**MIG welding robot cell with rotary table, for wire shelves**

**Who and why**
- Makers of storage racks weld a sleeve onto each corner of a wire shelf by hand. They can't find the welders.
- We have buyers waiting and want the first cells at work soon. Wearing and failing parts must be replaceable from stock.
- 25 cells a year.

**The work**
- Shelf 800 × 330 mm with a rim of 8 mm wire. Four loose sleeves, 26 mm outside, 21.6 mm inside, 40 mm long, on centres 776 × 306 mm. Both rim wires are welded to each sleeve.
- One finished shelf every 15 s.
- Loading, clamping and unloading take about 30 s of handwork a shelf, shared by up to three people.
- The shelf lies 1.0 to 1.3 m above the floor.
- Each corner returns to the same place within 0.5 mm, so that taught paths hold.

**The robots**
- Six axes, 8 kg at the flange, reach at least 1,250 mm to the wrist, so that they can serve other jobs later.
- The three main axes turn at 110°/s or more.
- Tool flange ISO 9409-1-40-4-M6; torches of 350 A; 15 kg wire spools, 270 mm across.

**The place**
- Floor space 4.5 × 3.5 m with the robots parked, without guards, cabinets and welding sources, which we supply.
- At most 3.5 t, on a flat concrete floor that may be drilled. No pit.
- 380 V, 4 kVA for each robot; air at 6 bar.
- Spatter, fume and grinding dust.

**Safety**
- A stop or a power cut must neither drop a robot nor free the work.
- Welding current must not pass through bearings.

**Who makes it**
- A small machine builder. No hard tooling, and the milling machine travels 750 mm; longer pieces get light cuts only.

**Design reasoning**

**How many arms, how many places**

A shelf has eight joints, two at each corner. I allow 2.5 s of arc and 1.5 s of moving for each. Turning the table, locking it and bringing the torches in and out adds about 5 s. One arm then needs 8 × 4 + 5 = 37 s, two need 21 s and four need 13 s. Only four meet the 15 s.

At that beat the table stands for about 12 s. The 30 s of handwork therefore needs three stops. One place is being welded, and the two beside it stay clear of hands. That makes six stations. The program's short show clamps a shelf beside the welding place, which must not be done at work.

**Two arms inside the table**

Four arms outside would have to reach the shelf's inner corners over the outer ones, 1.17 m away in plan, and would wait for each other. I put two outside on pedestals and two in the middle. The farthest corner is then 1.01 m from its arm's axis, and each torch has its own corner of the shelf.

So the table can't have a centre post. It is a ring on a four-point slewing bearing, 1,480 mm across, on a welded octagon. The inner arms' seats reach a radius of 571 mm, inside a hole of 620 mm radius. All four arms stand 630 mm high, which puts their shoulders at 1,210 mm, close to the shelf at 1,158 mm.

The inner arms stand on one beam and twist it as they reach out. A stretched arm gives about 710 N·m. In a closed box of 150 × 250 × 10 mm that turns the seat by 0.00006 rad, or 0.08 mm at full reach. An open I-section of the same outline is over 300 times softer in twist. End plates carry the twist into a low and a top rail.

The station plates are 15 mm thick and overhang the ring plate. A loader leaning on the edge with 1 kN would bend one by about 2 mm. A cam roller on each of four outriggers runs under a track at radius 1,170 mm, and one of them is right under the welding place.

**Holding a corner still**

A 1.5 kW servo, a 50:1 gearbox and an 18-tooth pinion drive the bearing's 210 teeth. That gives 2,600 N·m. About 1.2 t turns at a mean radius near 1.1 m, so 60° at 30°/s takes 2 s plus 0.3 s of ramp.

The servo alone can't hold position. With module 6 and 0.48 mm off each gear, the backlash is 0.96 mm at the pitch circle and 2.0 mm at the outer corners. An air cylinder therefore lifts a 20 mm steel pin into a radial slot under the ring. Taper and lead-in catch 2 mm either way. Pin, bush and slot leave about 0.13 mm at the outer corners, with the pin's tilt.

On each fixture, six air cylinders clamp the rim. Three run to the end of their stroke at 6 bar, 480 N each, and form the datum. Three press against them at 5 bar, 400 N, so the datum doesn't give way. The jaws overhang by 25° and push the rim down on brass rest pins. Hand valves with detents work them, so a stop leaves the shelf clamped.

A forgotten lever would leave a shelf off its datum, where it can miss the 0.5 mm. A light barrier on two posts therefore looks along the four levers at the stop before the welding place. An open lever stands upright in the 10 mm beam, and shut ones clear the beam's middle by 11 mm. If the beam is broken when the dock has locked, the controller strikes no arc on that shelf. A dirty lens reads as an open lever.

**Current and air on a table that never turns back**

Hoses to an endless table need a rotary joint, but the middle is full of robots. I bring the air up through the locating pin while the table stands. Check valves in the sockets hold it during the turn.

Four arcs return up to 1,400 A. The path runs through rest pins, fixture and track to two 700 A brushes. Laminate pads and bushes insulate brushes, rollers and dock from the frame, so no way back leads through the slewing bearing.

**The arm, from the shoulder out**

The links are 210 mm forward, 600 mm of lower arm, and 170 up by 565 mm to the wrist, which is 590 mm straight. Reach is 1,400 mm.

The shoulder settles the drives. Stretched level, with estimated masses: lower arm 36 × 0.30, elbow 22 × 0.60, feeder 9 × 0.71, forearm 9 × 1.00, wrist 3 × 1.24 and payload 8 × 1.33 make 53.8 kg·m, or 527 N·m. A 1.5 kW motor of 5 N·m through 161:1 at 80 % gives 644 N·m. The 750 W motor would give 308 and fail.

J3 needs about 120 N·m and has 412. The smaller motor would do there and save 4 kg. I accept the weight so that J2, J3 and the table share one spare motor.

J1 has 318 N·m for about 70 kg·m², which is half a second to full speed. Its motor stands beside the axis and drives a hollow reducer through spur gears, 166:1 in all, so a 34 mm harness can rise through the middle. A coaxial motor would push that harness outside, into the spatter. At 130°/s the three motors run at 3,060 to 3,600 rpm, under their top speed of 5,000.

At the wrist, 8 kg at the flange asks about 12 N·m of J4 and J5, which have 32 and 22. J6 has 7 N·m, so the full 8 kg may lie 89 mm off its axis. J4's drive is hollow for the wrist's leads. J5 is driven by a belt along the forearm. J6's motor sits in the wrist's nose, which makes the wrist solid: the torch cable hangs outside and can snag, so its loop must be tried along every taught path.

Every motor has a spring-set brake. J1 to J3 also end on buffers.

**Making a hundred arms a year**

A hundred of each link is enough for sand-casting patterns and far too few for dies. Base, turret and lower arm are ductile iron, for stiffness where weight costs the shoulder less. Elbow, forearm and wrist are A356, because each kilogram there loads the shoulder. All are drafted or round to leave the sand, with 3 mm of stock on machined faces and bored pilots for the drives. The lower arm is 781 mm long, beyond the mill's travel, so its faces are finished in light cuts.

Frame and pedestals are sawn box section and laser-cut plate in S235, welded. The arm seats are faced afterwards. Welded and laser-cut plates aren't flat enough for the slewing bearing, so it lies on 2 mm of chocking resin above and below. Motors, reducers, bearings, cylinders, valves, feeders and torches are bought.

**Putting it together**

The base is levelled on eight feet and grouted. Bearing, table drive and ring plate follow, then the fixtures, ready built on their plates. Each arm goes together as waist, lower arm, elbow and hand. The J1 bearings are pressed onto their gears on the bench and slip into the turret, so that drive comes out again without a press. Rest pins and corner pins unscrew from above.

The ring plate goes on the bearing without dowels, so that a bearing from stock fits. Its 17.5 mm screw holes would let it sit 0.75 mm off, so it is centred with a dial gauge on its station dowels before the resin sets. Friction then holds it: 36 M16 screws of 60 kN at 0.1 give 143 kN·m at their radius of 664 mm, and the drive's peak is 5.2 kN·m.

Each station plate is reamed together with the ring plate and numbered with it. The dowel holes for its dock socket, and the socket's own, are reamed in drill jigs. Two jigs may space a socket's dowels 0.1 mm differently, and two tight holes would then not go on. One of the socket's holes is therefore a slot with 1 mm of room either way, and a socket from stock fits.

**Check**

- 15 s a shelf: 13 s estimated, to be tested.
- Handwork: met, three stops of about 12 s.
- Shelf height: met, 1,158 mm.
- Corner within 0.5 mm: to be tested. The dock leaves about 0.13 mm and a sleeve has 0.2 mm on its pin, before the arm's own error and what the drill jigs and the ring plate's centring add, which must be measured.
- Payload 8 kg: met on torque, with its centre at most 89 mm off the J6 axis and 110 mm ahead of the flange. J5 then has nothing to spare, so the wrist must be weighed before release. The reducers' tilting loads are to be confirmed with the supplier.
- Reach: met, 1,400 mm. Main axes: met, 130°/s.
- Flange ISO 9409-1-40-4-M6, torch of 350 A, spool of 15 kg and 270 mm: met as drawn.
- Floor: met, about 3.8 × 3.1 m parked, with the light barrier's posts.
- Mass: met on estimate, 2.9 t.
- Floor fixing: met, with anchors and grout, no pit.
- Supply: air met at 6 bar; 4 kVA an arm to be tested in a full cycle.
- Spares from stock: met for motors, the arms' bearings, the slewing bearing, dock sockets, pins and torches. Open for reducers, until their depths and bolt circles are taken from the supplier.
- First cells soon: not shown; delivery times of castings, reducers and slewing bearing are to be asked.
- Maker's limits: met for the pieces, with no dies or moulds, and light cuts on the lower arm and the 932 mm fixture tops. The welded base is too large for the machine, so its two arm seats need a portable facing mill.
- Spatter, fume and dust: drives are sealed and leads mostly enclosed; to be tested.
- Stop and power cut: detented valves and check valves keep the work clamped, and brakes are there to hold the arms. J2's must hold 527 / 161 = 3.3 N·m at the motor, and its rating has to be checked. The brakes' hold on a loaded arm, and how long the trapped air lasts, are to be tested.
- Current kept out of bearings: met for slewing bearing and rollers by the insulation, to be measured on each cell. Not shown for the work cylinders' rod guides: the jaws touch the live rim and must be insulated from the rods.

These weak spots stay open. The feeder's hood would meet the shoulder at J3 = −153°, but the program lets J3 run to −165°, with its buffer at −167°. The range must end at −145°, and the stop rib must move ahead of the hood's contact. Past about J2 = 90° the lower arm meets the table, and J2 runs to 120°, so that zone must be locked too. The work clamps have no switches, and a jaw that sticks with its lever shut goes unnoticed. Such a shelf is off its datum and can miss the 0.5 mm. Each jaw needs a flag that a sensor beside the table reads before the arc. The J1 stop bends in a full-speed crash and must be renewed.

design.py (build123d, millimetres) builds the pieces and their assembly, and ends with product, the parts list, where each made piece names the folder of its shop programs. Its other words: bodies: what moves as one, the first standing still; joins: how the copies of a body hold; joints: a tree, each at 0 in the pose drawn; stops: copies that meet at the end of a range; couples: gears, screws, belts and cables; cables: drawn only; order: each copy with the way it comes from, and how far; show: about six seconds of the product at work; stands: false if it is held, hung or bolted down; mounted: what a wall, door or bench holds; yearly: how many are made in a year; spec: the ratings, loads, sizes and flows of such a product; drives: what moves each axis; tools: tool points with their payload; tolerances: datums, sizes and fits that matter, by piece. Part 1 of 7:

FILE: design.py
"""Welding cell: four six-axis MIG arms at a ring table with six fixtures for wire shelves."""

import math
from collections import defaultdict, namedtuple
from functools import cache
from types import SimpleNamespace as Sizes

from build123d import *


# ---------------------------------------------------------------- standards
PITCH = {3: 0.5, 4: 0.7, 5: 0.8, 6: 1, 8: 1.25, 10: 1.5, 12: 1.75, 16: 2, 20: 2.5}
TAP_DRILL = {3: 2.5, 4: 3.3, 5: 4.2, 6: 5, 8: 6.8, 10: 8.5, 12: 10.2, 16: 14, 20: 17.5}
CLEARANCE = {3: 3.4, 4: 4.5, 5: 5.5, 6: 6.6, 8: 9, 10: 11, 12: 13.5, 16: 17.5}
COUNTERBORE = {3: 6.5, 4: 8, 5: 10, 6: 11, 8: 15, 10: 18, 16: 26}
HEAD = {3: 5.5, 4: 7, 5: 8.5, 6: 10, 8: 13, 10: 16, 12: 18, 16: 24}  # ISO 4762
KEY_SIZE = {3: 2.5, 4: 3, 5: 4, 6: 5, 8: 6, 10: 8, 12: 10, 16: 14}
BUTTON_HEAD = {3: (5.7, 1.65, 2), 4: (7.6, 2.2, 2.5), 5: (9.5, 2.75, 3)}  # ISO 7380: across, high, key
PLAY = 0.04  # off every spigot and shaft that slides into a bore
BEARING_FIT = 0.01  # by which a bearing is tight in its housing and on its shaft
SLIP_FIT = 0.02  # by which a floating bearing is loose in its housing
RUBBER_FIT = 0.025  # share by which a seal or grommet is tight on its seat
LIP_SQUEEZE = 0.6  # how far a sealing lip is drawn into what it runs on
LEAD_IN = 0.5
EDGE_BREAK = 0.4  # on cut edges that a hand meets
DRAFT = 1.5
STOCK = 3  # on the machined faces of castings
BACKLASH = 0.08  # of the module, off each gear
WASHERS = {6: (18, 1.6), 8: (24, 2), 10: (30, 2.5), 12: (20, 2)}  # captive: wide ISO 7093 on insulating bushes, hardened ISO 7092 on the cycloidal outputs
# Insulating bushes and pads are laminate. Screws on them get a low torque and thread locker, which leaves 15 to 25 MPa under a washer:
# 4 Nm on M6, 10 Nm on M8 and 25 Nm on M10
BUSH_HOLE, BUSH_RIM, BUSH_COLLAR, PAD_T = {6: 9, 8: 11, 10: 13}, 1, 3, 6
SNAP_RING = Sizes(t=1.5, width=2.3, gap=4, groove=1.6, depth=0.6)  # SB 42 and SW 30, which have no lugs
DOWEL, SMALL_DOWEL, TORCH_DOWEL = (10, 30), (6, 20), (5, 16)  # ISO 2338 m6, half in each of two holes reamed H7
WELD_LEAD, GAS_TUBE, POWER_LEAD, SIGNAL_LEAD, HYBRID_LEAD, FLEX_LEAD = 17, 6, 8, 6, 7, 4  # the welding lead has 70 mm2
SUPPLY_TUBE, CLAMP_TUBE = 8, 6
HARNESS = (34, 30)  # all leads together, below and above the branches to J1 and J2

# ---------------------------------------------------------------- the arm's axes
SHOULDER_X, SHOULDER_Z = 210, 580
LOWER_ARM = 600
ELBOW_RISE = 170
FOREARM = 565
FLANGE_X = 135
RANGES = [(-170, 170), (-85, 120), (-165, 85), (-180, 180), (-135, 135), (-360, 360)]
SPEEDS = [130, 130, 130, 270, 170, 455]
# J1 to J3 end on cast lugs and buffers, just past their ranges
OVERRUN, BUFFER_D, BUFFER_T, BUFFER_STUD, BUFFER_Y, STOP_RIB, STOP_RIB_Y, STOP_ROOT = 2, 16, 5, 6, -78, 18, -85, 22
# At a joint's zero, a reamed hole in each of its two links takes the two pins of a setting gauge
ZERO_D, ZERO_DEPTH = 5, 5

# AC servos. The flange lies at z = 0 and the shaft points to +z
SERVO_130 = Sizes(square=130, flange=12, corner=27, stator=78, brake=36, encoder=21, cap=90, pilot=110, pilot_h=5, pcd=145, m=8, shaft=22, shaft_h=55, rotor=64, key=8, end_m=6)
SERVO_80 = Sizes(square=80, flange=8, corner=19, stator=72, brake=35, encoder=22, cap=66, pilot=70, pilot_h=3, pcd=90, m=6, shaft=19, shaft_h=35, rotor=42, key=6, end_m=5)
SERVO_40 = Sizes(square=40, flange=5, corner=11, stator=46, brake=26, encoder=18, cap=36, pilot=30, pilot_h=2.5, pcd=46, m=4, shaft=8, shaft_h=20, rotor=18, key=0, end_m=3)
SHAFT_FLAT = 1  # depth of the flat on shafts without a key
KEY_PROUD = 3
SMALL_PLUG, SMALL_PLUG_L = 12, 16  # the keyed hybrid plug on the back of a 40 servo

# Reducers. The back of the case flange lies at z = 0 and the output looks to +z
# Flange diameters and ratios are those of the named sizes; depths and bolt circles must be taken from the supplier
J1_GEAR = Sizes(ratio=32.54, flange=222, t=20, spigot=182, back=17, nose=192, front=62, out=170, face=70, pcd=208, n=8, m=8, out_pcd=140, out_n=6, out_m=12, out_depth=24, inlet=62, bore=48, tail=33, tip=40, wall=6)
J2_GEAR = Sizes(ratio=161, flange=189, t=20, spigot=160, back=33, nose=158, front=30, out=130, face=36, pcd=175, n=16, m=8, out_pcd=98, out_n=9, out_m=12, out_depth=22, inlet=36, bore=6.6, tail=75, tip=-15, wall=5)
J3_GEAR = Sizes(ratio=141, flange=159, t=18, spigot=135, back=27, nose=132, front=28, out=110, face=34, pcd=147, n=16, m=6, out_pcd=72, out_n=6, out_m=12, out_depth=22, inlet=36, bore=6.6, tail=60, tip=4, wall=5)
J4_GEAR = Sizes(ratio=50, flange=110, t=10, spigot=90, back=20, nose=88, front=26, out=76, face=31, pcd=100, n=12, m=4, out_pcd=60, out_n=6, out_m=5, out_depth=10, inlet=38, bore=24, tail=36, tip=10, wall=3)
J5_GEAR = Sizes(ratio=80, flange=80, t=6, spigot=40, back=2, nose=60, front=19, out=48, face=23, pcd=71, n=12, m=3, out_pcd=34, out_n=8, out_m=4, out_depth=9, inlet=10, bore=0, tail=14, tip=10, wall=2)
J6_GEAR = Sizes(ratio=50, flange=73, t=8, spigot=30, back=3, nose=54, front=24, out=46, face=27, pcd=64, n=6, m=3, out_pcd=36, out_n=4, out_m=3, out_depth=8, inlet=14, bore=3.4, tail=3.5, tip=16, wall=2)
OUTPUT_PILOT = 3  # how deep an output sits in the link that it turns
J1_SPUR = Sizes(module=1.25, pinion=19, wheel=97, width=14)
J4_SPUR = Sizes(module=1, pinion=24, wheel=40, width=10)
J5_BELT = Sizes(pitch=5, small=22, large=24, length=500, width=9, back=1.7, pitch_line=0.57, groove=3, groove_depth=2.1)  # HTD 5M

# ---------------------------------------------------------------- base, in its own frame: x forward, y left
FOOT, FOOT_T, FOOT_R, FOOT_BOLTS = 290, 24, 22, 240
BASE_D, BASE_H, BASE_WALL = 278, 252, 11
DECK_LOW, DECK_TOP = 165, 185
BOX_PAD_X, BOX_PAD_W, BOX_PAD_TOP = -147, 176, 225
BOX_WINDOW, BOX_WINDOW_Z, EARTH_AT = 70, 78, (45, 40)
FOOT_DOWEL_AT, FOOT_SLOT_TRAVEL = (130, 85), 1  # the foot has a hole for one dowel and, pointing at it, a slot for the other
BOX_DEPTH, BOX_W, BOX_LOW, BOX_TOP, BOX_T, BOX_FLANGE = 75, 132, 3, 215, 2, 20
BOX_SCREW_Y, BOX_SCREW_Z = 78, (30, 190)
GASKET_T, GASKET_GAP, GASKET_RIM = 2, 1.6, 6
SOCKET_W, SOCKET_H, SOCKET_Z, SOCKET_SCREWS = 36, 112, 110, (32, 130)  # heavy connector, size 24B, in the right wall
INLET_X, GAS_Y, GAS_HOLE, WELD_Y, WELD_HOLE = 48, 35, 12.5, -15, 24.5  # in the lid
GAS_MOUTH_Z, WELD_MOUTH_Z = 14, 19  # both inlets are angled and open backward, so that their plugs lie under the swing of the spool
# The J1 stop is a finger whose root is let into a slot in the base's front, with a rib behind the slot under and over the deck
J1_STOP = Sizes(seat=126, root=(135, 205), screws=(147, 173), w=20, t=22, play=0.2, neck=138, head=(151, 167), head_z=(246, 274), buffer=(159, 265), lug=18, ribs=(96, 115), rib_w=50)
BOARD_W, BOARD_H, BOARD_T, BOARD_Z, BOARD_HOLES, BOARD_LIFT = 100, 70, 1.6, 168, (90, 60), 8
CELLS, CELL_PEGS, CELL_PEG_D = ((-26, 22), (-26, 2)), ((2.75, 6), (49.23, -6)), 2.64  # Keystone 2460 holders
TUBE_D, TUBE_BORE, TUBE_TOP, TUBE_FLANGE, TUBE_FLANGE_T, TUBE_PCD = 45, 40, 318, 76, 6, 62
TUBE_SEAL_D, TUBE_SEAL_T = 62, 7

# ---------------------------------------------------------------- turret
TURRET_Z, TURRET_RING, TURRET_RING_T, TURRET_D, TURRET_WALL = 255, 296, 15, 278, 10
CUP_FLOOR, CUP_LOW, CUP_HIGH, CUP_RAMP = 312, 425, 485, (55, 105)
CHAMBER_TOP, J1_MOTOR_Z, J1_PINION_HOLE, J1_RELIEF = 291, 349, 40, 62
CENTRE_BEARING, PINION_BEARING, PINION_BEARING_Z = (60, 78, 10), (30, 47, 9), 302  # 6812 and 6906
J1_MOTOR_X = -J1_SPUR.module * (J1_SPUR.pinion + J1_SPUR.wheel) / 2
SHOULDER_D, SHOULDER_BOSS, BARREL_FACE_Y, J2_SEAT_Y, J2_MOTOR_Y = 216, 182, -86, -55, 35
MOTOR_PAD, MOTOR_PAD_R, MOTOR_PAD_T = 142, 24, 8
FIN_WEB, FIN_RIM = (-14, 10), (-48, 26)  # from y to y
FIN_FRONT, FIN_BACK, FIN_RIM_T = ((122, 290), (292, 530)), ((72, 315), (114, 580)), 18  # middle lines of the two rims
SPOOL_PAD_X, SPOOL_PAD_Z, SPOOL_PAD_Y = (-66, 82), (305, 440), 143
SPOOL_SCREW_X, SPOOL_SCREW_Z = (-52, 68), (335, 410)
EYE_AT, EYE_BOSS = (40, 116), 30
SHOULDER_EYE = (SHOULDER_X - 32, 0, SHOULDER_Z + 112)
FAR_EYE_AT = (-66, -104)  # two more eyes are screwed in for lifting, so that three slings stand round the centre of gravity
HOSE_D, HOSE_HOLE, HOSE_BOSS, TURRET_HOSE = 40, 46, 60, (30, -142, 385)
J1_NIPPLE, J1_VENT, J2_NIPPLE = (0, 137, 284), (0, -137, 286), (SHOULDER_X, -8, SHOULDER_Z + 106)
SPOOL_X, SPOOL_Z, SPOOL_Y, SPOOL_D, SPOOL_W, SPOOL_BORE, SPOOL_CORE = -28, 480, 166, 270, 95, 52, 130
BRACKET_T, BRACKET_POST_W, BRACKET_TOP, GUIDE_Z, GUIDE_REACH = 12, 112, 730, 692, 58

# ---------------------------------------------------------------- lower arm: origin on J2, z along it
ARM_FACE_Y, ARM_INNER_Y, ARM_PARTING_Y, ARM_OUTER_Y = -88, -92, -104, (-160, -148)
ARM_HUB_R, ARM_HALF_W, ARM_WAIST_Z, ARM_BLEND, ARM_WALL = (105, 76), (66, 62), (195, 500), 200, 8
ARM_PAD_D, ARM_BOLT_Y, RECESS_FLOOR_Y = (196, 140), -112, -115
RECESS_R, RECESS_NECK, RECESS_TIP = (63, 49), (30, 130), (10, 507)
ARM_ROOM_Z = (85, 545)
HUB_PLUG, HUB_PLUG_PITCH = 16, 1.5  # lets old grease out and a key in to the input gear's screw
LUG_W, LUG_Y, LUG_REACH = 46, -68, ((114, 136), (-120, -98))  # from J2 and from J3

# ---------------------------------------------------------------- elbow: origin on J3, x forward
ELBOW_D, J3_SEAT_Y, J3_MOTOR_Y, J3_WALL = 184, -57, 14, 11
BARREL_D, BARREL_X, BARREL_WALL, BARREL_RING, J4_SEAT_X = 140, (-60, 175), 7, 100, 148
NECK_WEB, NECK_RIM, NECK_RIM_T = (-22, 4), (-60, 11), 16
NECK_FRONT, NECK_BACK = ((72, -40), (142, 125)), ((-78, 25), (-36, 125))
TRAY_PAD_X, TRAY_PAD_W, TRAY_PAD_Y, TRAY_SCREW_Y, TRAY_Z = (-25, 115), 30, 42, 28, 246
ELBOW_HOSE, J3_NIPPLE, J3_LEAD, FEEDER_LEAD = (45, -76, 165), (-90, -8, 0), (0, 64, 125), (78, -68, 208)
LEAD_HOLE, LEAD_BOSS, LEAD_BORE = 24, 32, 19
J4_PLATE_T, J4_SPIGOT, J4_PLATE_PLAY, J4_BEARING = 12, 21, 0.16, (30, 42, 7)  # 6806
J4_CASE = Sizes(room=46, floor=15, cover=98, t=14, spigot=2, seat=4, bore=38, nose=10, pcd=80, nipple=(-17.5, 0))  # the closed grease room of the spur stage
SHAFT_GUARD_D, SHAFT_GUARD_WALL, GLUE_PLAY = 45, 1.5, 0.05
J4_OFFSET = J4_SPUR.module * (J4_SPUR.pinion + J4_SPUR.wheel) / 2
CAP_PCD, CAP_SCREW_GRIP, CAP_SCALLOP, CAP_LENGTH, CAP_FLATS, CAP_WALL = 116, 76, 20, 104, (144, 124), 4
CAP_LIP = Sizes(bore=126, t=3, ramp=12)  # inside the eight-sided mouth; it lies on the round motor plate all the way round
SHAFT_D, SHAFT_END_X, J4_WHEEL_X, SLEEVE_D, SLEEVE_WALL, SLEEVE_BUSH = 29, 134, -54, 22, 1, 25
PLATE_CABLE_Z, PLATE_CABLE_HOLE = -36, 20
ROLL_X, ROLL_T, ROLL_HUB, ROLL_SPIGOT, ROLL_PCD = 179, 22, 124, 40, 128

# feeder and hood, on the elbow
TRAY_X, TRAY_Y, TRAY_T = (-160, 140), (-78, 60), 10
INSULATOR_X, INSULATOR_Y, INSULATOR_T = (-95, 138), (-35, 88), 12
FEEDER_SCREW_X, FEEDER_SCREW_Y, FEEDER_FOOT = (-62, 88), (-20, 2), 6
FEEDER_MOTOR_X = 13
WIRE_Y, WIRE_Z, FEEDER_IN_X, FEEDER_OUT_X, PLUG_LENGTH = 48, 365, -130, 146, 220
HOOD_T, HOOD_X, HOOD_Y, HOOD_TOP, HOOD_LIP, HOOD_SCREW_X, HOOD_SCREW_Y, HOOD_SLOT = 1.5, -165, 86, 525, 16, (-90, 100), 45, 48
HOOD_GLAND = Sizes(y=-48, z=280, hole=12.5, length=22, nut=(18, 6))  # M12x1.5, for the shock sensor's lead

# ---------------------------------------------------------------- forearm: origin on J4 above J3, x along it
ROOT_X = ROLL_X + ROLL_T
ROOT_T, NECK_D, RIB_T, RIB_END = 12, (84, 98), 12, 264
FORE_START, FORE_R, FORE_HALF_W = 332, (54, 48), 52
FORK_X, FORK_HALF_W = FOREARM - 110, 38.5
WINDOW_X, WINDOW_HALF_H, FORE_BORE, NECK_WALL = (322, 440), 31, 32, 8
BACK_FACE_D, BACK_FACE_R = 40, 77  # the spot faces between the ribs are cut from the rim
COVER_H, COVER_SKIRT, COVER_BEVEL, COVER_WALL = 26, 12, 13, 4
COVER_SCREWS, COVER_SEAT = ((322, 42), (490, 38)), 12
COVER_RELIEF = Sizes(d=48, depth=23)  # milled inside, from the rim, where the wrist pulley runs
J5_MOTOR_X = FOREARM - (J5_BELT.length - J5_BELT.pitch * (J5_BELT.small + J5_BELT.large) / 2) / 2
J5_PLATE_W, J5_PLATE_H, J5_PLATE_T, J5_PLATE_SCREWS, J5_SLOT, BELT_Y, PULLEY_RIM = 56, 86, 5, (32, 71), 4, 62, 2
TRUNNION_FLANGE, TRUNNION_T, TRUNNION_SEAT, TRUNNION_BORE, TRUNNION_PCD = 72, 4, 50, 19, 61
COUPLING_AT, COUPLING_L, COUPLING_Z, COUPLING_TAB = (470, 0), 46, 8, (13, 2)  # parts the J6 lead under the right cover
# From there two flex leads, for power with brake and for the encoder, lie coiled round the J5 axis like a clock spring.
# J5's 135 degrees wind or unwind their two turns by three eighths of one, between radii of 20 and 39
J6_COIL = Sizes(outer=33, inner=24, turns=2, y=(-61, -65.5))
LEAD_GUIDE = Sizes(head=44, floor=8, mouth=40, bore=16, tight=0.15)  # the funnel that lines the trunnion

# ---------------------------------------------------------------- wrist and torch: origin on the wrist centre, x along J6
WRIST_D, WRIST_HALF_W, NOSE_D, NOSE_X, NOSE_BORE, NOSE_SPIGOT = 94, 37, 74, 92, 56, 70
WRIST_BEARING, WRIST_ROOM, WRIST_WALL, END_FLOAT = (25, 47, 12), 44, 6, 0.4  # 6005
ADAPTOR_T, ADAPTOR_LIP, NOSE_CAP_T = 7, 2, 17
TOOL_D, TOOL_PCD, TOOL_RECESS, TOOL_RECESS_DEPTH, TOOL_DOWEL = 50, 40, 25, 4, 6  # ISO 9409-1-40-4-M6
SENSOR_D, SENSOR_H, SENSOR_SCREW_Z = 62, 34, (-23, -9)
TORCH_Z, TORCH_D, TORCH_X, TORCH_NECK, TORCH_BEND, TORCH_BEND_R, TORCH_TIP = 115, 30, (232, 320), 14, 50, 60, 118
TORCH_ARM_W, TORCH_KNEE_X, CLAMP_X, CLAMP_T, CLAMP_W, CLAMP_FOOT, CLAMP_SCREW_Z, CLAMP_CAP, CLAMP_GAP = 24, 245, 280, 30, 56, 48, (60, 76), 24, 1

# ---------------------------------------------------------------- table base: x points at the welding station
STATION_ANGLE = -18
POST_R, POST, POST_LOW, FRAME_TOP, FRAME_LOW, TUBE_WALL = 790, 60, 108, 785, 125, 4
RAIL_X, RAIL_W, TOP_RAIL_H, LOW_RAIL_H, PANEL_T, PANEL_LAP = 740, 50, 60, 80, 3, 5
RIGGER, RIGGER_R, RIGGER_W, BRACE_LOW, BRACE_ANGLE = 50, 1280, 444, 168, 50
TOP_T, TOP_FLATS, TOP_BORE, RIGGER_PLATE_IN = 15, 1540, 1240, 1130
SEAT_T = 20  # the plate under the slewing ring
FOOT_PAD, FOOT_PAD_T, FOOT_STEM, FOOT_PLATE_T = 80, 34, 140, 20
MOUNT_Z = 630  # where all four arms stand
INNER_X, INNER_Y = 190, 315
BEAM_X, BEAM, BEAM_WALL, BEAM_END_T, BEAM_END_W, BEAM_END_LAP = 175, (150, 250), 10, 10, 520, 30  # the torsion box under the inner arms
SLEW = Sizes(outer=1480, race=1380, low=807, high=903, step=12, outer_pcd=1432, inner_pcd=1328, bolts=36, m=16, grip=70, module=6, teeth=210, pinion=18, width=60)
BED_T = 2  # of chocking resin, under and over the slewing ring
PINION_X = -SLEW.module * (SLEW.teeth - SLEW.pinion) / 2
GEARBOX = Sizes(ratio=50, square=142, length=170, pilot=130, pcd=165, shaft=40, shaft_h=92, collar=32, key=12, flange=30, float=2)
PINION_W, WASHER_D, WASHER_T = 62, 56, 6
GUARD = Sizes(half=72, top=902, t=2, flange=28, front=39, lip=56, lip_low=884, screws=(20, 88))  # over the pinion, measured from its axis
ROLLER_R, ROLLER_D, ROLLER_W, ROLLER_BLOCK, ROLLER_SCREWS = 1180, 52, 24, (25, 80, 100), 50
ROLLER_STUD, ROLLER_SHANK, ROLLER_THREAD = 20, 20, 21  # KR52
SHIM_T = 2  # changed for another gauge until the roller bears
BRUSH_AT, BRUSH, BRUSH_SCREWS, BRUSH_LEADS = (1170, 110), (24, 100), 70, 50  # the welding return
BRUSH_PAD, ROLLER_PAD = (48, 110), (35, 90)
# The dock locates the table and feeds it with air: a pin in a guide block, an air cylinder under it, and a slotted socket under each station.
# The pin seats after 19 of the cylinder's 25, give or take 2 from station to station. Its "up" switch closes from 16 to 22,
# so neither a pin that stands on a socket's rim nor one that met no socket counts as home
DOCK = Sizes(r=1262, angle=11.5, pin=20, taper=(1.5, 6), gap=5, stroke=25, body=52, height=66, bore=40, rod=16, proud=5, screws=40, nipple=2)
DOCK_BLOCK = Sizes(half=35, y=(-28, 82), step=30, height=70, foot=25, room=22, screw_y=57, dowel_y=(42, 72), pitch=36)
DOCK_DOWEL, DOCK_DOWEL_IN, DOCK_DOWEL_TIGHT = (10, 26), 9, 0.03  # ceramic, with a shank that is pressed into a blind hole in the outrigger
DOCK_BUSH = Sizes(d=30, length=45, tight=0.02, groove=4, wiper=4)  # the sizes of DIN 179, 20 x 45
DOCK_SEAT = Sizes(w=40, length=84, height=35, slot=14, lead_in=1, valve=(13, 15), screw=(-10, 26), dowel=(11, 26), air=5, air_z=-9, port=8)
CHECK_VALVE = Sizes(m=12, thread=8, head=16, head_t=2, seat=17)  # its head lies flush in the slot's roof
TUBE_CLIP = Sizes(angles=(-21, -12, -3, 6), d=13, w=12, reach=14, t=2)  # they hold the supply ring up under each station
TRACK_R, TRACK_T, TRACK_SCREW_R, TRACK_SCREW_ANGLES = (1135, 1205), 12, 1150, (-26, -8, 8, 26)

# ---------------------------------------------------------------- ring and fixtures: x outward through a station
RING_D, RING_T, RING_ACCESS = (1270, 1760), 20, 28
PLATE_Z, PLATE_T, PLATE_R, PLATE_HALF_W, PLATE_WINDOW = SLEW.high + BED_T + RING_T, 15, (775, 1450), 510, (920, 1120, 700)
PLATE_BOLT_R, PLATE_BOLT_ANGLES = 810, (6.5, 13.5, 20.5, 27.5)
PLATE_DOWEL_ANGLE, POST_DOWEL_AT = 24, 11
LINK_X, LINK_SCREW_X, LINK_EDGE, LINK_SCREW_Y = (1170, 1312), (1205, 1285), 471, 499
FIXTURE_X, FIXTURE_HALF_W, FIXTURE_Z, FIXTURE_TOP_T, SKIRT_T, FIXTURE_POST = 1105, 468, 1116, 20, 2, 40
FIXTURE_HALF_D = 255
SKIRT_SCREW_IN, SKIRT_SCREW_EDGE, SKIRT_GAP = 8, 10, 1
VALVE_SLOT, VALVE_PITCH, VALVE_X, VALVE_BASE = (366, 55), 100, (1335, 1425), 8
LEVER_THROW, LEVER_HUB, LEVER_SHANK = 25, 12, 8
SHELF, SHELF_Z, SHELF_RIM, SHELF_WIRE, SHELF_PITCH, SHELF_ARCH, SLEEVE = (330, 800), 42, 8, 3, 25, 16, (24, 40)
CLAMP_Y, CYLINDER, CYLINDER_Z, ROD_D = 250, (50, 62, 50), 42, 12
CYLINDER_STROKE, CLAMP_RESERVE, GUIDE_ROD_D, GUIDE_ROD_AT, GUIDE_ROD_IN = 15, 3, 8, (19.5, 7), 6
CYLINDER_PORTS, PORT_PASSAGE = (10, 36), 2.5  # M5, underneath, from the cylinder's face: one opens the jaw and one shuts it
ELBOW_DROP, ELBOW_WINDOW = 38, (12, 6)  # an end clamp's tail overhangs, so its rear port has a long elbow, whose mouth lies in the end panel
JAW, JAW_LIP, BRACKET_WALL, BRACKET_W, BRACKET_L, BRACKET_BASE, BRACKET_SCREWS = (20, 160, 30), 4, 10, 72, 50, 10, 28
JAW_SLOPE, JAW_GRIP, GUIDE_SLOPE = 25, 6, 30  # the jaw's overhang, and the lead-ins of jaws and stops, from upright
PIN_D, PIN_SEAT, PIN_H = 28, 22, 62
PIN_LAND, PIN_GUIDE, PIN_WAIST, PIN_RAMP, PIN_POINT, SHELF_LIFT = 3, 29, 19, 3, 3, 70
REST_D, REST_Y, REST_IN, TOMMY_HOLE = 20, 345, 11, 5.5
STOP_W, STOP_T, STOP_H, STOP_HEAD, STOP_SCREWS = 40, 20, 78, (74, 18), 22
STOP_BEVEL = 9
MANIFOLD_X, MANIFOLD = 822, (30, 100, 70)
G_HALF = Sizes(d=21, pitch=1.814, depth=12)  # the G1/2 ports of the manifold
FILTER_AT, FILTER_STATION, FILTER_SCREWS = (1295, 445), 4, 50
DUMP_VALVE = 70  # how far it reaches from the filter's middle
AIR_HOLE, PLATE_AIR, FEED_AIR_Z = 13.5, (1295, 330), 30  # where the air lines pass

# ---------------------------------------------------------------- pedestals
PEDESTAL_FOOT, PEDESTAL_TOP, PEDESTAL_T, COLUMN, COLUMN_WALL, PEDESTAL_RIB, RIB_REACH = 420, 296, 20, 200, 8, 15, (195, 142)
ANCHORS, TOP_STOCK = 350, 2  # the top is faced after welding
# A light barrier looks along the levers at the stop before the welding place. Upright ones, whose clamps are open, break its beam;
# shut ones clear the beam's middle by 11
BARRIER = Sizes(y=495, z=1025, w=18, size=50, lens=10, screws=36, foot=120, foot_t=10, anchors=84)
# x, y and heading of the two outer arms
PEDESTALS = [(1916, -440, 170), (1992, 729, 195)]
POSES = [(-25, -9, 22, -8, 67, 52), (-28, -5, 12, -12, 67, 28), (32, -4, 13, 0, 88, 180), (30, -14, 37, -23, 48, 5)]
SEAM_START = [(5, -18, 53, -32, 33, 41), (9, -19, 52, -14, 31, 26), (43, 36, -4, -27, 92, 118), (32, 0, 40, -2, 15, 26)]
SEAM_END = [(3, -33, 69, -48, 14, 28), (4, -33, 67, -6, 13, 37), (38, 27, 4, -17, 83, 139), (36, 5, 32, -14, 26, 14)]
# How each arm's loose lines hang: wire conduit from the turret, feeder supply from the elbow, torch cable from the forearm.
# A conduit is 1400 long at least and a torch cable 660: the farthest poses put their ends 1230 and 540 apart
Loops = namedtuple("Loops", "conduit supply torch")
WIDE_SUPPLY, TIGHT_SUPPLY = [(10, -128, 205), (-100, -118, 140), (-190, -90, 140), (-255, -35, 225)], [(10, -125, 210), (-130, -118, 212), (-220, -45, 262)]
LOOPS = [
    Loops([(-230, 190, 800), (-490, 120, 930), (-520, 60, 1130), (-260, 40, 1420)], WIDE_SUPPLY, [(565, 0, 150), (735, -30, 90), (750, -50, -15)]),
    Loops([(-250, 200, 780), (-620, 150, 860), (-765, 80, 1120), (-490, 45, 1390)], WIDE_SUPPLY, [(560, -55, 150), (740, -100, 40), (760, -65, -85)]),
    Loops([(-175, 180, 805), (-350, 110, 890), (-430, -35, 1105), (-185, -25, 1435)], TIGHT_SUPPLY, [(540, 20, 120), (610, -85, 45), (555, -120, -55), (465, -100, -105)]),
    Loops([(-165, 120, 820), (-375, 10, 985), (-435, -70, 1195), (-205, -45, 1425)], TIGHT_SUPPLY, [(605, 45, 215), (785, 30, 130)]),
]

# ---------------------------------------------------------------- features
WAYS = {"+x": Vector(1, 0, 0), "-x": Vector(-1, 0, 0), "+y": Vector(0, 1, 0), "-y": Vector(0, -1, 0), "+z": Vector(0, 0, 1), "-z": Vector(0, 0, -1)}
ORIGIN = (0, 0, 0)
CUT = Mode.SUBTRACT
ON_BASE = (Align.CENTER, Align.CENTER, Align.MIN)
UNDER_TOP = (Align.CENTER, Align.CENTER, Align.MAX)


def sin(degrees):
    return math.sin(math.radians(degrees))


def cos(degrees):
    return math.cos(math.radians(degrees))


def tan(degrees):
    return math.tan(math.radians(degrees))


def facing(point, way):
    """The plane through a point that looks the given way."""
    return Plane(point, (0, 1, 0) if way[1] == "x" else (1, 0, 0), WAYS[way])


def bolt_circle(centre, way, pcd, count, start=0):
    plane = facing(centre, "-y" if way[1] == "y" else "+" + way[1])
    return [plane.from_local_coords((pcd / 2 * cos(start + 360 * k / count), pcd / 2 * sin(start + 360 * k / count))) for k in range(count)]


def grid(xs, ys, zs):
    return [Vector(x, y, z) for x in xs for y in ys for z in zs]


def both(size):
    return -size, size


def shifted(points, way, by):
    return [Vector(p) + WAYS[way] * by for p in points]


def outline(corners):
    """A face through corners (u, v), or (u, v, radius) where they are rounded."""
    points, bends = [Vector(c[0], c[1]) for c in corners], []
    for k, (corner, point) in enumerate(zip(corners, points)):
        back, on = (points[k - 1] - point).normalized(), (points[(k + 1) % len(points)] - point).normalized()
        radius, half = corner[2] if len(corner) > 2 else 0, back.get_angle(on) / 2
        reach, rise = radius / tan(half), radius / sin(half) - radius
        bends.append([point + back * reach, point + (back + on).normalized() * rise, point + on * reach] if radius else [point])
    return joined(bends)


def wrapped(circles, inset=0):
    """A face whose rim runs anticlockwise round circles (u, v, radius); a negative radius is a hollow."""
    circles, headings, bends = [(Vector(u, v), r - inset) for u, v, r in circles], [], []
    for (a, ra), (b, rb) in zip(circles, circles[1:] + circles[:1]):
        headings.append(math.degrees(math.atan2((b - a).Y, (b - a).X) + math.asin((ra - rb) / (b - a).length)))
    for k, (centre, r) in enumerate(circles):
        turn = (headings[k] - headings[k - 1]) % 360 - (360 if r < 0 else 0)
        bends.append([centre + Vector(sin(a), -cos(a)) * r for a in (headings[k - 1] + turn * f for f in (0, 0.5, 1))])
    return joined(bends)


def joined(bends):
    """A face from corners (one point) and arcs (three points), with straight lines between them."""
    edges = []
    for bend, after in zip(bends, bends[1:] + bends[:1]):
        if len(bend) == 3:
            edges.append(Edge.make_three_point_arc(*bend))
        if (Vector(after[0]) - Vector(bend[-1])).length > 1e-6:
            edges.append(Edge.make_line(bend[-1], after[0]))
    return Face(Wire(edges))


def oblong(us, vs, radius=0):
    return outline([(us[0], vs[0], radius), (us[1], vs[0], radius), (us[1], vs[1], radius), (us[0], vs[1], radius)])


def strip(line, width):
    return wrapped([(*line[0], width / 2), (*line[1], width / 2)])


def prism(face, axis, span, mode=Mode.ADD, taper=0):
    """Extrudes a face along an axis over a span. Its (u, v) are (y, z) for x, (x, z) for y and (x, y) for z."""
    plane = {"x": Plane.YZ.offset(span[0]), "y": Plane.XZ.offset(-span[0]), "z": Plane.XY.offset(span[0])}[axis]
    way, placed = WAYS[("+" if span[1] > span[0] else "-") + axis], plane * face
    extrude(placed if placed.normal_at().dot(way) > 0 else -placed, abs(span[1] - span[0]), way, taper=taper, mode=mode)


def drafted(face, axis, span, parting=0, mode=Mode.ADD):
    """Extrudes a face both ways from a parting plane, with draft."""
    for end in span:
        prism(face, axis, (parting, end), mode, DRAFT)


def block(xs, ys, zs, mode=Mode.ADD):
    prism(oblong(xs, ys), "z", zs, mode)


def turned(profile, point=ORIGIN, way="+z", mode=Mode.ADD):
    """Revolves a profile of (diameter, height) or (diameter, height, radius) about an axis through a point."""
    plane = facing(point, way)
    section = Plane(plane.origin, plane.x_dir, -plane.y_dir) * outline([(c[0] / 2, *c[1:]) for c in profile])
    revolve(section, Axis(plane.origin, plane.z_dir), mode=mode)


def rod(d, span, point=ORIGIN, way="+z", mode=Mode.ADD, bore=0):
    turned([(bore, span[0]), (d, span[0]), (d, span[1]), (bore, span[1])], point, way, mode)


def holes(points, way, d, depth):
    """Holes whose mouths lie at the points and look the given way."""
    with Locations(*[facing(p, way) for p in points]):
        Cylinder(d / 2, depth, align=UNDER_TOP, mode=CUT)


def drilled(points, way, d, depth):
    """Holes that end in the point of a 118 degree drill."""
    for point in points:
        turned([(0, 0), (d, 0), (d, -depth), (0, -depth - d / 2 / tan(59))], point, way, CUT)


def tapped(points, way, m, depth):
    """Blind threads, drilled three pitches deeper."""
    holes(points, way, TAP_DRILL[m], depth + 3 * PITCH[m])
    holes(points, way, m, depth)


def counterbored(points, way, m, depth, grip):
    """Holes for socket screws whose heads bear a grip above the far face."""
    holes(points, way, CLEARANCE[m], depth)
    holes(points, way, COUNTERBORE[m], depth - grip)


def seat(point, way, d, depth):
    """A bore with a lead-in chamfer."""
    turned([(0, 0), (d + 2 * LEAD_IN, 0), (d, -LEAD_IN), (d, -depth), (0, -depth)], point, way, CUT)


Reamed = namedtuple("Reamed", "points way d depth")


def reamed(*patterns):
    """Holes for dowels and gauge pins; they begin a little outside, as some lie on round or cast faces."""
    for points, way, d, depth in patterns:
        drilled(shifted(points, way, 2), way, d, depth + 2)


def zero_hole(point, way):
    return Reamed([point], way, ZERO_D, ZERO_DEPTH)


def dowel_holes(points, way, dowel, depth=0):
    return Reamed(points, way, dowel[0], depth or dowel[1] / 2 + 2)


def faced(point, way, d):
    """Takes the stock off a round face of a casting."""
    rod(d, (0, 2 * STOCK), point, way, CUT)


def break_edges(part, axis=Axis.Z):
    """Chamfers the cut edges on both faces of a plate, or on both ends of a tube."""
    faces = part.faces().sort_by(axis)
    chamfer(faces[0].edges() + faces[-1].edges(), EDGE_BREAK)


def gear(module, teeth, inner=False):
    """Involute teeth of 20 degrees, one of them on +x; with inner, the hollow of a ring gear."""
    pitch = module * teeth / 2
    base, low, high = pitch * cos(20), pitch - module * (1 if inner else 1.25), pitch + module * (1.25 if inner else 1)
    involute = lambda r: math.degrees(math.sqrt((r / base) ** 2 - 1) - math.acos(base / r))
    half = 90 / teeth + math.degrees(BACKLASH * module / 2 / pitch) * (1 if inner else -1) + involute(pitch)
    start, fillet, bends = max(low, base), 0.4 * module, []

    def root(k, side):
        """Under the base circle the flank runs straight down into a fillet."""
        across = base * sin(half)
        corner = Vector(math.sqrt(low**2 - across**2), side * across)
        up, on = Vector(fillet, 0), corner.rotate(Axis.Z, side * math.degrees(fillet / low)) - corner
        return [p.rotate(Axis.Z, 360 * k / teeth) for p in (corner + up, corner + (up + on) * 0.3, corner + on)]

    for k in range(teeth):
        spot = lambda r, side: Vector(r, 0).rotate(Axis.Z, 360 * k / teeth + side * (half - involute(max(r, base))))
        radii = (start, (2 * start + high) / 3, high)
        flanks = [[spot(r, -1) for r in radii], [spot(r, 1) for r in reversed(radii)]]
        bends += [root(k, -1)[::-1], *flanks, root(k, 1)] if low + fillet < base and not inner else flanks
    return joined(bends)


def bent(path, t, radius):
    """The section of a sheet bent square along a path; the path is its right-hand face."""
    points, right, left = [Vector(*p) for p in path], [], []
    for k, point in enumerate(points):
        ways = [(b - a).normalized() for a, b in zip(points, points[1:])][max(k - 1, 0) : k + 1]
        across, turn = sum((Vector(-w.Y, w.X) for w in ways), Vector()) * t, round(ways[0].cross(ways[-1]).Z)
        right.append((point.X, point.Y, {0: 0, 1: radius + t, -1: radius}[turn]))
        left.append((point.X + across.X, point.Y + across.Y, {0: 0, 1: radius, -1: radius + t}[turn]))
    return outline(right + left[::-1])


def sector(radii, angle):
    return joined([[Vector(r * cos(a), r * sin(a)) for a in (-angle * side, 0, angle * side)] for r, side in zip(radii, (-1, 1))])


# ---------------------------------------------------------------- the arm's castings
J2_AT = lambda y: (SHOULDER_X, y, SHOULDER_Z)
J4_AT = lambda x: (x, 0, ELBOW_RISE)
FOOT_HOLES = grid(both(FOOT_BOLTS / 2), both(FOOT_BOLTS / 2), [FOOT_T])
BOX_HOLES = grid([BOX_PAD_X], both(BOX_SCREW_Y), BOX_SCREW_Z)
EARTH_HOLE = Vector(BOX_PAD_X, *EARTH_AT)
SPOOL_HOLES = grid(SPOOL_SCREW_X, [SPOOL_PAD_Y], SPOOL_SCREW_Z)
TRAY_HOLES = grid(TRAY_PAD_X, both(TRAY_SCREW_Y), [TRAY_Z])
COVER_HOLES = [Vector(x, FORE_HALF_W, side * z) for x, z in COVER_SCREWS for side in both(1)]
J5_PLATE_HOLES = grid([J5_MOTOR_X + side * J5_PLATE_SCREWS[0] / 2 for side in both(1)], [FORE_HALF_W], both(J5_PLATE_SCREWS[1] / 2))
BACK_FACES = bolt_circle((ROOT_X + ROOT_T, 0, 0), "+x", 2 * BACK_FACE_R, 8, 22.5)
CUP_DRAINS = [bolt_circle((0, 0, CUP_FLOOR), "+z", J1_GEAR.pcd, 8, 22.5)[k] for k in (0, 2, 5, 6)]  # four of the reducer's holes go right through
SPOT_FACE, FOOT_SPOT_FACE = 14, 32
FOOT_DOWELS = [Vector(*FOOT_DOWEL_AT) * side for side in both(1)]
FOOT_SLOT = Sizes(ends=[FOOT_DOWELS[1] + FOOT_DOWELS[1].normalized() * by for by in both(FOOT_SLOT_TRAVEL)], w=DOWEL[0] + SLIP_FIT, depth=DOWEL[1] / 2 + 2)
J1_STOP_HOLES = grid([J1_STOP.seat], [0], J1_STOP.screws)
LUG_FACE = LUG_W / 2 - (BUFFER_Y - ARM_INNER_Y) * tan(DRAFT)
LUG_HOLES = lambda side: [Vector(side * LUG_FACE, BUFFER_Y, z + sum(reach) / 2) for z, reach in zip((0, LOWER_ARM), LUG_REACH)]
EYES = [(*EYE_AT, CUP_HIGH), (*FAR_EYE_AT, CUP_HIGH), SHOULDER_EYE]
EYE_FACES = (EYE_BOSS + 4, EYE_BOSS + 4, 1.5 * EYE_BOSS)
COUPLING_SCREW = Vector(COUPLING_AT[0], -FORE_HALF_W, COUPLING_AT[1] + COUPLING_TAB[0])
TUBE_SEAL_Z = CHAMBER_TOP + CENTRE_BEARING[2] + 1
PINION_SEAT_Z = PINION_BEARING_Z + PINION_BEARING[2] + 1  # the pinion's bearing drops freely to here, where the teeth are in mesh, and floats in its seat
ZERO_Y = BARREL_FACE_Y + 12
BASE_REAMED = [dowel_holes(FOOT_DOWELS[:1], "-z", DOWEL), zero_hole((0, BASE_D / 2 - 4, BASE_H - 24), "+y")]
TURRET_REAMED = [zero_hole((0, TURRET_RING / 2, TURRET_Z + 6), "+y"), zero_hole((SHOULDER_X + SHOULDER_D / 2 - 2, ZERO_Y, SHOULDER_Z), "+x")]
LOWER_ARM_REAMED = [zero_hole((r, ARM_PARTING_Y, z), "+x") for r, z in zip(ARM_HUB_R, (0, LOWER_ARM))]
ELBOW_REAMED = [zero_hole((ELBOW_D / 2 - 2, ZERO_Y, 0), "+x"), zero_hole((BARREL_X[1] - 10, 0, ELBOW_RISE + BARREL_D / 2 + 2), "+z")]
FOREARM_REAMED = [zero_hole((FOREARM, FORE_HALF_W - 6, FORE_R[1]), "+z")]
WRIST_REAMED = [zero_hole((0, WRIST_HALF_W - 15, WRIST_D / 2), "+z")]


def case_holes(gear, centre, way):
    return bolt_circle(centre, way, gear.pcd, gear.n, 180 / gear.n)


def output_holes(gear, centre, way):
    return bolt_circle(centre, way, gear.out_pcd, gear.out_n, 22.5 if gear is J6_GEAR else 0)


def motor_holes(servo, centre, way):
    return bolt_circle(centre, way, servo.pcd, 4, 45)[:: 2 if servo is SERVO_40 else 1]


def cover_rim(inset=0):
    return wrapped([(FORE_START, 0, FORE_R[0]), (FOREARM, 0, FORE_R[1])], inset)


def stop_ribs(axis, centre, inner, turn):
    """The two ribs on a housing that the buffers of the lower arm's lug meet; turn is 1 where the lug moves and -1 where the housing does."""
    reach, near = LUG_REACH[axis - 2], LUG_FACE + BUFFER_T + BUFFER_Y * tan(DRAFT)
    span = sorted((math.copysign(inner, reach[0]), max(reach, key=abs) + math.copysign(2, reach[0])))
    for side, limit in zip(both(1), RANGES[axis - 1]):
        rib = oblong(sorted((side * near, side * (near + STOP_RIB + 4))), span, 4)
        prism(Pos(centre) * Rot(Z=-turn * (limit + side * OVERRUN)) * rib, "y", (0, STOP_RIB_Y), taper=DRAFT)


def base_body():
    """The drum on its square foot, with the pad for the connector box. Parted at the foot's underside."""
    top = BASE_H + STOCK
    with BuildPart() as part:
        prism(oblong(both(FOOT / 2), both(FOOT / 2), FOOT_R), "z", (-STOCK, FOOT_T + 2), taper=DRAFT)
        turned([(0, 0), (BASE_D + 9, 0), (BASE_D + 9, FOOT_T + 2), (BASE_D, FOOT_T + 2, 4), (BASE_D - 2 * (top - FOOT_T) * tan(1.1), top), (0, top)])
        prism(oblong((BOX_PAD_X - 2 * STOCK + 0.1, -60), both(BOX_PAD_W / 2 + 4), 6), "z", (-STOCK, BOX_PAD_TOP), taper=1.1)
    return part.part


def base_rooms(prints=0):
    """The cable room under the deck and the reducer's well above it."""
    low, high = BASE_D - 2 * BASE_WALL, BASE_D - 2 * BASE_WALL - 8
    with BuildPart() as part:
        turned([(0, -STOCK - prints), (low - prints / 4, -STOCK - prints), *[(low, -STOCK)] * bool(prints), (low - 6, DECK_LOW - STOCK, 10), (0, DECK_LOW - STOCK)])
        turned([(0, DECK_TOP + OUTPUT_PILOT), (high, DECK_TOP + OUTPUT_PILOT, 8), *[(high + 2, BASE_H + STOCK)] * bool(prints), (high + 2 - prints / 4, BASE_H + STOCK + prints), (0, BASE_H + STOCK + prints)])
        for x, span in zip(J1_STOP.ribs, ((J1_STOP.root[0] - J1_STOP.w, DECK_LOW), (DECK_TOP, BASE_H + STOCK))):
            prism(oblong((x, BASE_D), both(J1_STOP.rib_w / 2), 5), "z", span, CUT)
    return part.part

def make_base():
    with BuildPart() as part:
        add(base_body())
        add(base_rooms(), mode=CUT)
        faced(ORIGIN, "-z", 2 * FOOT)
        faced((0, 0, BASE_H), "+z", FOOT)
        block((BOX_PAD_X - 20, BOX_PAD_X), both(FOOT), (0, BASE_H), CUT)
        seat((0, 0, DECK_TOP + OUTPUT_PILOT), "+z", J1_GEAR.out, OUTPUT_PILOT)
        faced((0, 0, DECK_LOW), "-z", J1_GEAR.out)
        seat((0, 0, DECK_LOW), "-z", TUBE_D, DECK_TOP - DECK_LOW)
        holes(output_holes(J1_GEAR, (0, 0, DECK_LOW), "-z"), "-z", CLEARANCE[12], DECK_TOP - DECK_LOW)
        tapped(bolt_circle((0, 0, DECK_LOW), "-z", TUBE_PCD, 3), "-z", 5, 11)
        holes(shifted(FOOT_HOLES, "+z", STOCK), "+z", FOOT_SPOT_FACE, STOCK)
        holes(FOOT_HOLES, "+z", CLEARANCE[16], FOOT_T)
        holes([(BOX_PAD_X, 0, BOX_WINDOW_Z)], "-x", BOX_WINDOW, 32)
        tapped([*BOX_HOLES, EARTH_HOLE], "-x", 5, 11)
        prism(strip([(0, z) for z in J1_STOP.root], J1_STOP.w + J1_STOP.play), "x", (J1_STOP.seat, BASE_D), CUT)
        tapped(J1_STOP_HOLES, "+x", 10, 20)
        prism(strip([(p.X, p.Y) for p in FOOT_SLOT.ends], FOOT_SLOT.w), "z", (0, FOOT_SLOT.depth), CUT)
        reamed(*BASE_REAMED)
    return part.part


def turret_fin():
    """The shoulder barrel on its fin: a web between two rims."""
    pad = J2_MOTOR_Y - MOTOR_PAD_T
    with BuildPart() as part:
        turned([(0, BARREL_FACE_Y - STOCK), (SHOULDER_D - 5, BARREL_FACE_Y - STOCK), (SHOULDER_D, 0), (SHOULDER_D - 1, 18, 10), (SHOULDER_BOSS + 4, 18, 4), (SHOULDER_BOSS + 3, pad), (0, pad)], J2_AT(0), "+y")
        prism(Pos(SHOULDER_X, SHOULDER_Z) * oblong(both(MOTOR_PAD / 2), both(MOTOR_PAD / 2), MOTOR_PAD_R), "y", (pad, J2_MOTOR_Y + STOCK), taper=DRAFT)
        drafted(outline([*FIN_FRONT, *reversed(FIN_BACK)]), "y", FIN_WEB)
        drafted(strip(FIN_FRONT, FIN_RIM_T), "y", FIN_RIM)
        drafted(strip(FIN_BACK, FIN_RIM_T), "y", (FIN_RIM[0], FIN_WEB[1]))
    return part.part


def turret_body():
    """The drum, solid and full height, with fin, spool pad, hose boss and stops. Parted at y = 0."""
    ring = TURRET_Z + TURRET_RING_T
    with BuildPart() as part:
        turned([(0, TURRET_Z - STOCK), (TURRET_RING, TURRET_Z - STOCK), (TURRET_RING, ring - 4, 5), (TURRET_D, ring + 4, 8), (TURRET_D, CUP_HIGH + STOCK), (0, CUP_HIGH + STOCK)])
        add(turret_fin())
        prism(oblong(SPOOL_PAD_X, SPOOL_PAD_Z, 10), "y", (90, SPOOL_PAD_Y + STOCK), taper=DRAFT)
        turned([(0, -25), (HOSE_BOSS + 3, -25), (HOSE_BOSS, STOCK), (0, STOCK)], TURRET_HOSE, "-y")
        drafted(oblong((-J1_STOP.head[1], 20 - TURRET_RING / 2), (TURRET_Z - STOCK, J1_STOP.head_z[1] + 1), 2), "y", both(J1_STOP.lug / 2))
        stop_ribs(2, (SHOULDER_X, SHOULDER_Z), SHOULDER_D / 2 - STOP_ROOT, 1)
        x, _, z = SHOULDER_EYE
        drafted(oblong((x - EYE_BOSS / 2, x + EYE_BOSS / 2), (z - 30, z + STOCK), 2), "y", both(EYE_BOSS / 2 - 1))
    return part.part


def turret_cup(prints=0):
    """The room for the J1 motor, and the dip in the rim under the J2 motor."""
    top, inside = CUP_HIGH + STOCK, TURRET_D - 2 * TURRET_WALL
    with BuildPart() as part:
        prism(outline([(CUP_RAMP[0], top), (CUP_RAMP[1], CUP_LOW, 40), (TURRET_D, CUP_LOW), (TURRET_D, top)]), "y", both(TURRET_D))
        rod(TURRET_D, (CUP_FLOOR, top), mode=Mode.INTERSECT)
        turned([(0, CUP_FLOOR), (inside, CUP_FLOOR, 6), (inside, top), (0, top)])
        if prints:
            turned([(0, top), (TURRET_D, top), (TURRET_D, top + prints / 2), (0, top + 3 * prints)])
        add(turret_fin(), mode=CUT)
        prism(oblong((J1_MOTOR_X - 42, J1_MOTOR_X + 41), both(42), 10), "z", (CUP_FLOOR, J1_MOTOR_Z + STOCK), CUT, DRAFT)
        for at in (EYE_AT, FAR_EYE_AT):
            rod(EYE_BOSS, (CUP_FLOOR, top), (*at, 0), mode=CUT)
    return part.part


def make_turret():
    motor = (J1_MOTOR_X, 0, J1_MOTOR_Z)
    with BuildPart() as part:
        add(turret_body())
        add(turret_cup(), mode=CUT)
        # J1: the reducer's pilot, which is also the gear chamber, the centre gear's bearing, the seal, the pinion's bearing and the motor
        faced((0, 0, TURRET_Z), "-z", 2 * J1_STOP.head[1] + 10)
        seat((0, 0, TURRET_Z), "-z", J1_GEAR.spigot, CHAMBER_TOP - TURRET_Z)
        seat((0, 0, CHAMBER_TOP), "-z", CENTRE_BEARING[1] + SLIP_FIT, CENTRE_BEARING[2] + END_FLOAT)  # the bearing floats here, as the reducer locates the centre gear
        holes([(0, 0, CHAMBER_TOP)], "-z", CENTRE_BEARING[1] - 6, TUBE_SEAL_Z - CHAMBER_TOP)
        seat((0, 0, TUBE_SEAL_Z), "-z", TUBE_SEAL_D, TUBE_SEAL_T)
        holes([(0, 0, CHAMBER_TOP)], "-z", TUBE_D + 5, CUP_FLOOR - CHAMBER_TOP)
        tapped(case_holes(J1_GEAR, (0, 0, TURRET_Z), "-z"), "-z", 8, 18)
        holes(CUP_DRAINS, "+z", TAP_DRILL[8], CUP_FLOOR - TURRET_Z)
        block((J1_MOTOR_X - 43, J1_MOTOR_X + 43), both(43), (J1_MOTOR_Z, J1_MOTOR_Z + STOCK), CUT)
        seat(motor, "+z", SERVO_80.pilot, SERVO_80.pilot_h + 1)
        holes([motor], "+z", J1_RELIEF, J1_MOTOR_Z - PINION_SEAT_Z)
        seat((J1_MOTOR_X, 0, PINION_SEAT_Z), "+z", PINION_BEARING[1] + SLIP_FIT, PINION_BEARING[2] + 2)
        holes([motor], "+z", J1_PINION_HOLE, J1_MOTOR_Z - CHAMBER_TOP)
        tapped(motor_holes(SERVO_80, motor, "+z"), "+z", 6, 14)
        # J2
        faced(J2_AT(BARREL_FACE_Y), "-y", SHOULDER_D)
        seat(J2_AT(BARREL_FACE_Y), "-y", J2_GEAR.flange + 3, J2_SEAT_Y - BARREL_FACE_Y)
        seat(J2_AT(J2_SEAT_Y), "-y", J2_GEAR.spigot, J2_GEAR.back + 4)
        tapped(case_holes(J2_GEAR, J2_AT(J2_SEAT_Y), "-y"), "-y", 8, 18)
        faced(J2_AT(J2_MOTOR_Y), "+y", SHOULDER_D)
        seat(J2_AT(J2_MOTOR_Y), "+y", SERVO_130.pilot, J2_MOTOR_Y - J2_SEAT_Y)
        tapped(motor_holes(SERVO_130, J2_AT(J2_MOTOR_Y), "+y"), "+y", 8, 16)
        # spool bracket, hose, lifting eyes, grease nipples and vent
        prism(oblong(SPOOL_PAD_X, SPOOL_PAD_Z), "y", (SPOOL_PAD_Y, SPOOL_PAD_Y + STOCK), CUT)
        tapped(SPOOL_HOLES, "+y", 8, 13)
        faced(TURRET_HOSE, "-y", HOSE_BOSS + 4)
        holes([TURRET_HOSE], "-y", HOSE_HOLE, 30)
        for eye, across in zip(EYES, EYE_FACES):
            faced(eye, "+z", across)
        tapped(EYES, "+z", 12, 23)
        for nipple, way, depth in ((J1_NIPPLE, "+y", 48), (J1_VENT, "-y", 48), (J2_NIPPLE, "+z", 53)):
            holes(shifted([nipple], way, 4), way, SPOT_FACE, 4)
            holes([nipple], way, TAP_DRILL[6], depth)
            holes([nipple], way, 6, 9)
        reamed(*TURRET_REAMED)
    return part.part


def lower_arm_body():
    """Two hubs and the shank between them, thinner toward the elbow."""
    waist = [(ARM_HALF_W[0] + ARM_BLEND, ARM_WAIST_Z[0]), (ARM_HALF_W[1] + ARM_BLEND, ARM_WAIST_Z[1])]
    rim = [(0, 0, ARM_HUB_R[0]), *[(x, z, -ARM_BLEND) for x, z in waist], (0, LOWER_ARM, ARM_HUB_R[1]), *[(-x, z, -ARM_BLEND) for x, z in reversed(waist)]]
    outer = Plane((0, ARM_OUTER_Y[0], 0), (1, 0, 0), (0, -LOWER_ARM, ARM_OUTER_Y[1] - ARM_OUTER_Y[0]))
    with BuildPart() as part:
        loft([Plane.XZ.offset(-ARM_INNER_Y) * wrapped(rim, 0.5), Plane.XZ.offset(-ARM_PARTING_Y) * wrapped(rim), outer * wrapped(rim, 2.5)], ruled=True)
        fillet(part.faces().sort_by(Axis.Y)[0].edges(), 11)
        fillet(part.faces().sort_by(Axis.Y)[-1].edges(), 4)
        for z, d in zip((0, LOWER_ARM), ARM_PAD_D):
            turned([(0, ARM_INNER_Y), (d + 2, ARM_INNER_Y), (d, ARM_FACE_Y + STOCK), (0, ARM_FACE_Y + STOCK)], (0, 0, z), "+y")
        for z, reach in zip((0, LOWER_ARM), LUG_REACH):
            prism(Pos(0, z) * oblong(both(LUG_W / 2), reach, 3), "y", (ARM_INNER_Y, LUG_Y), taper=DRAFT)
    return part.part
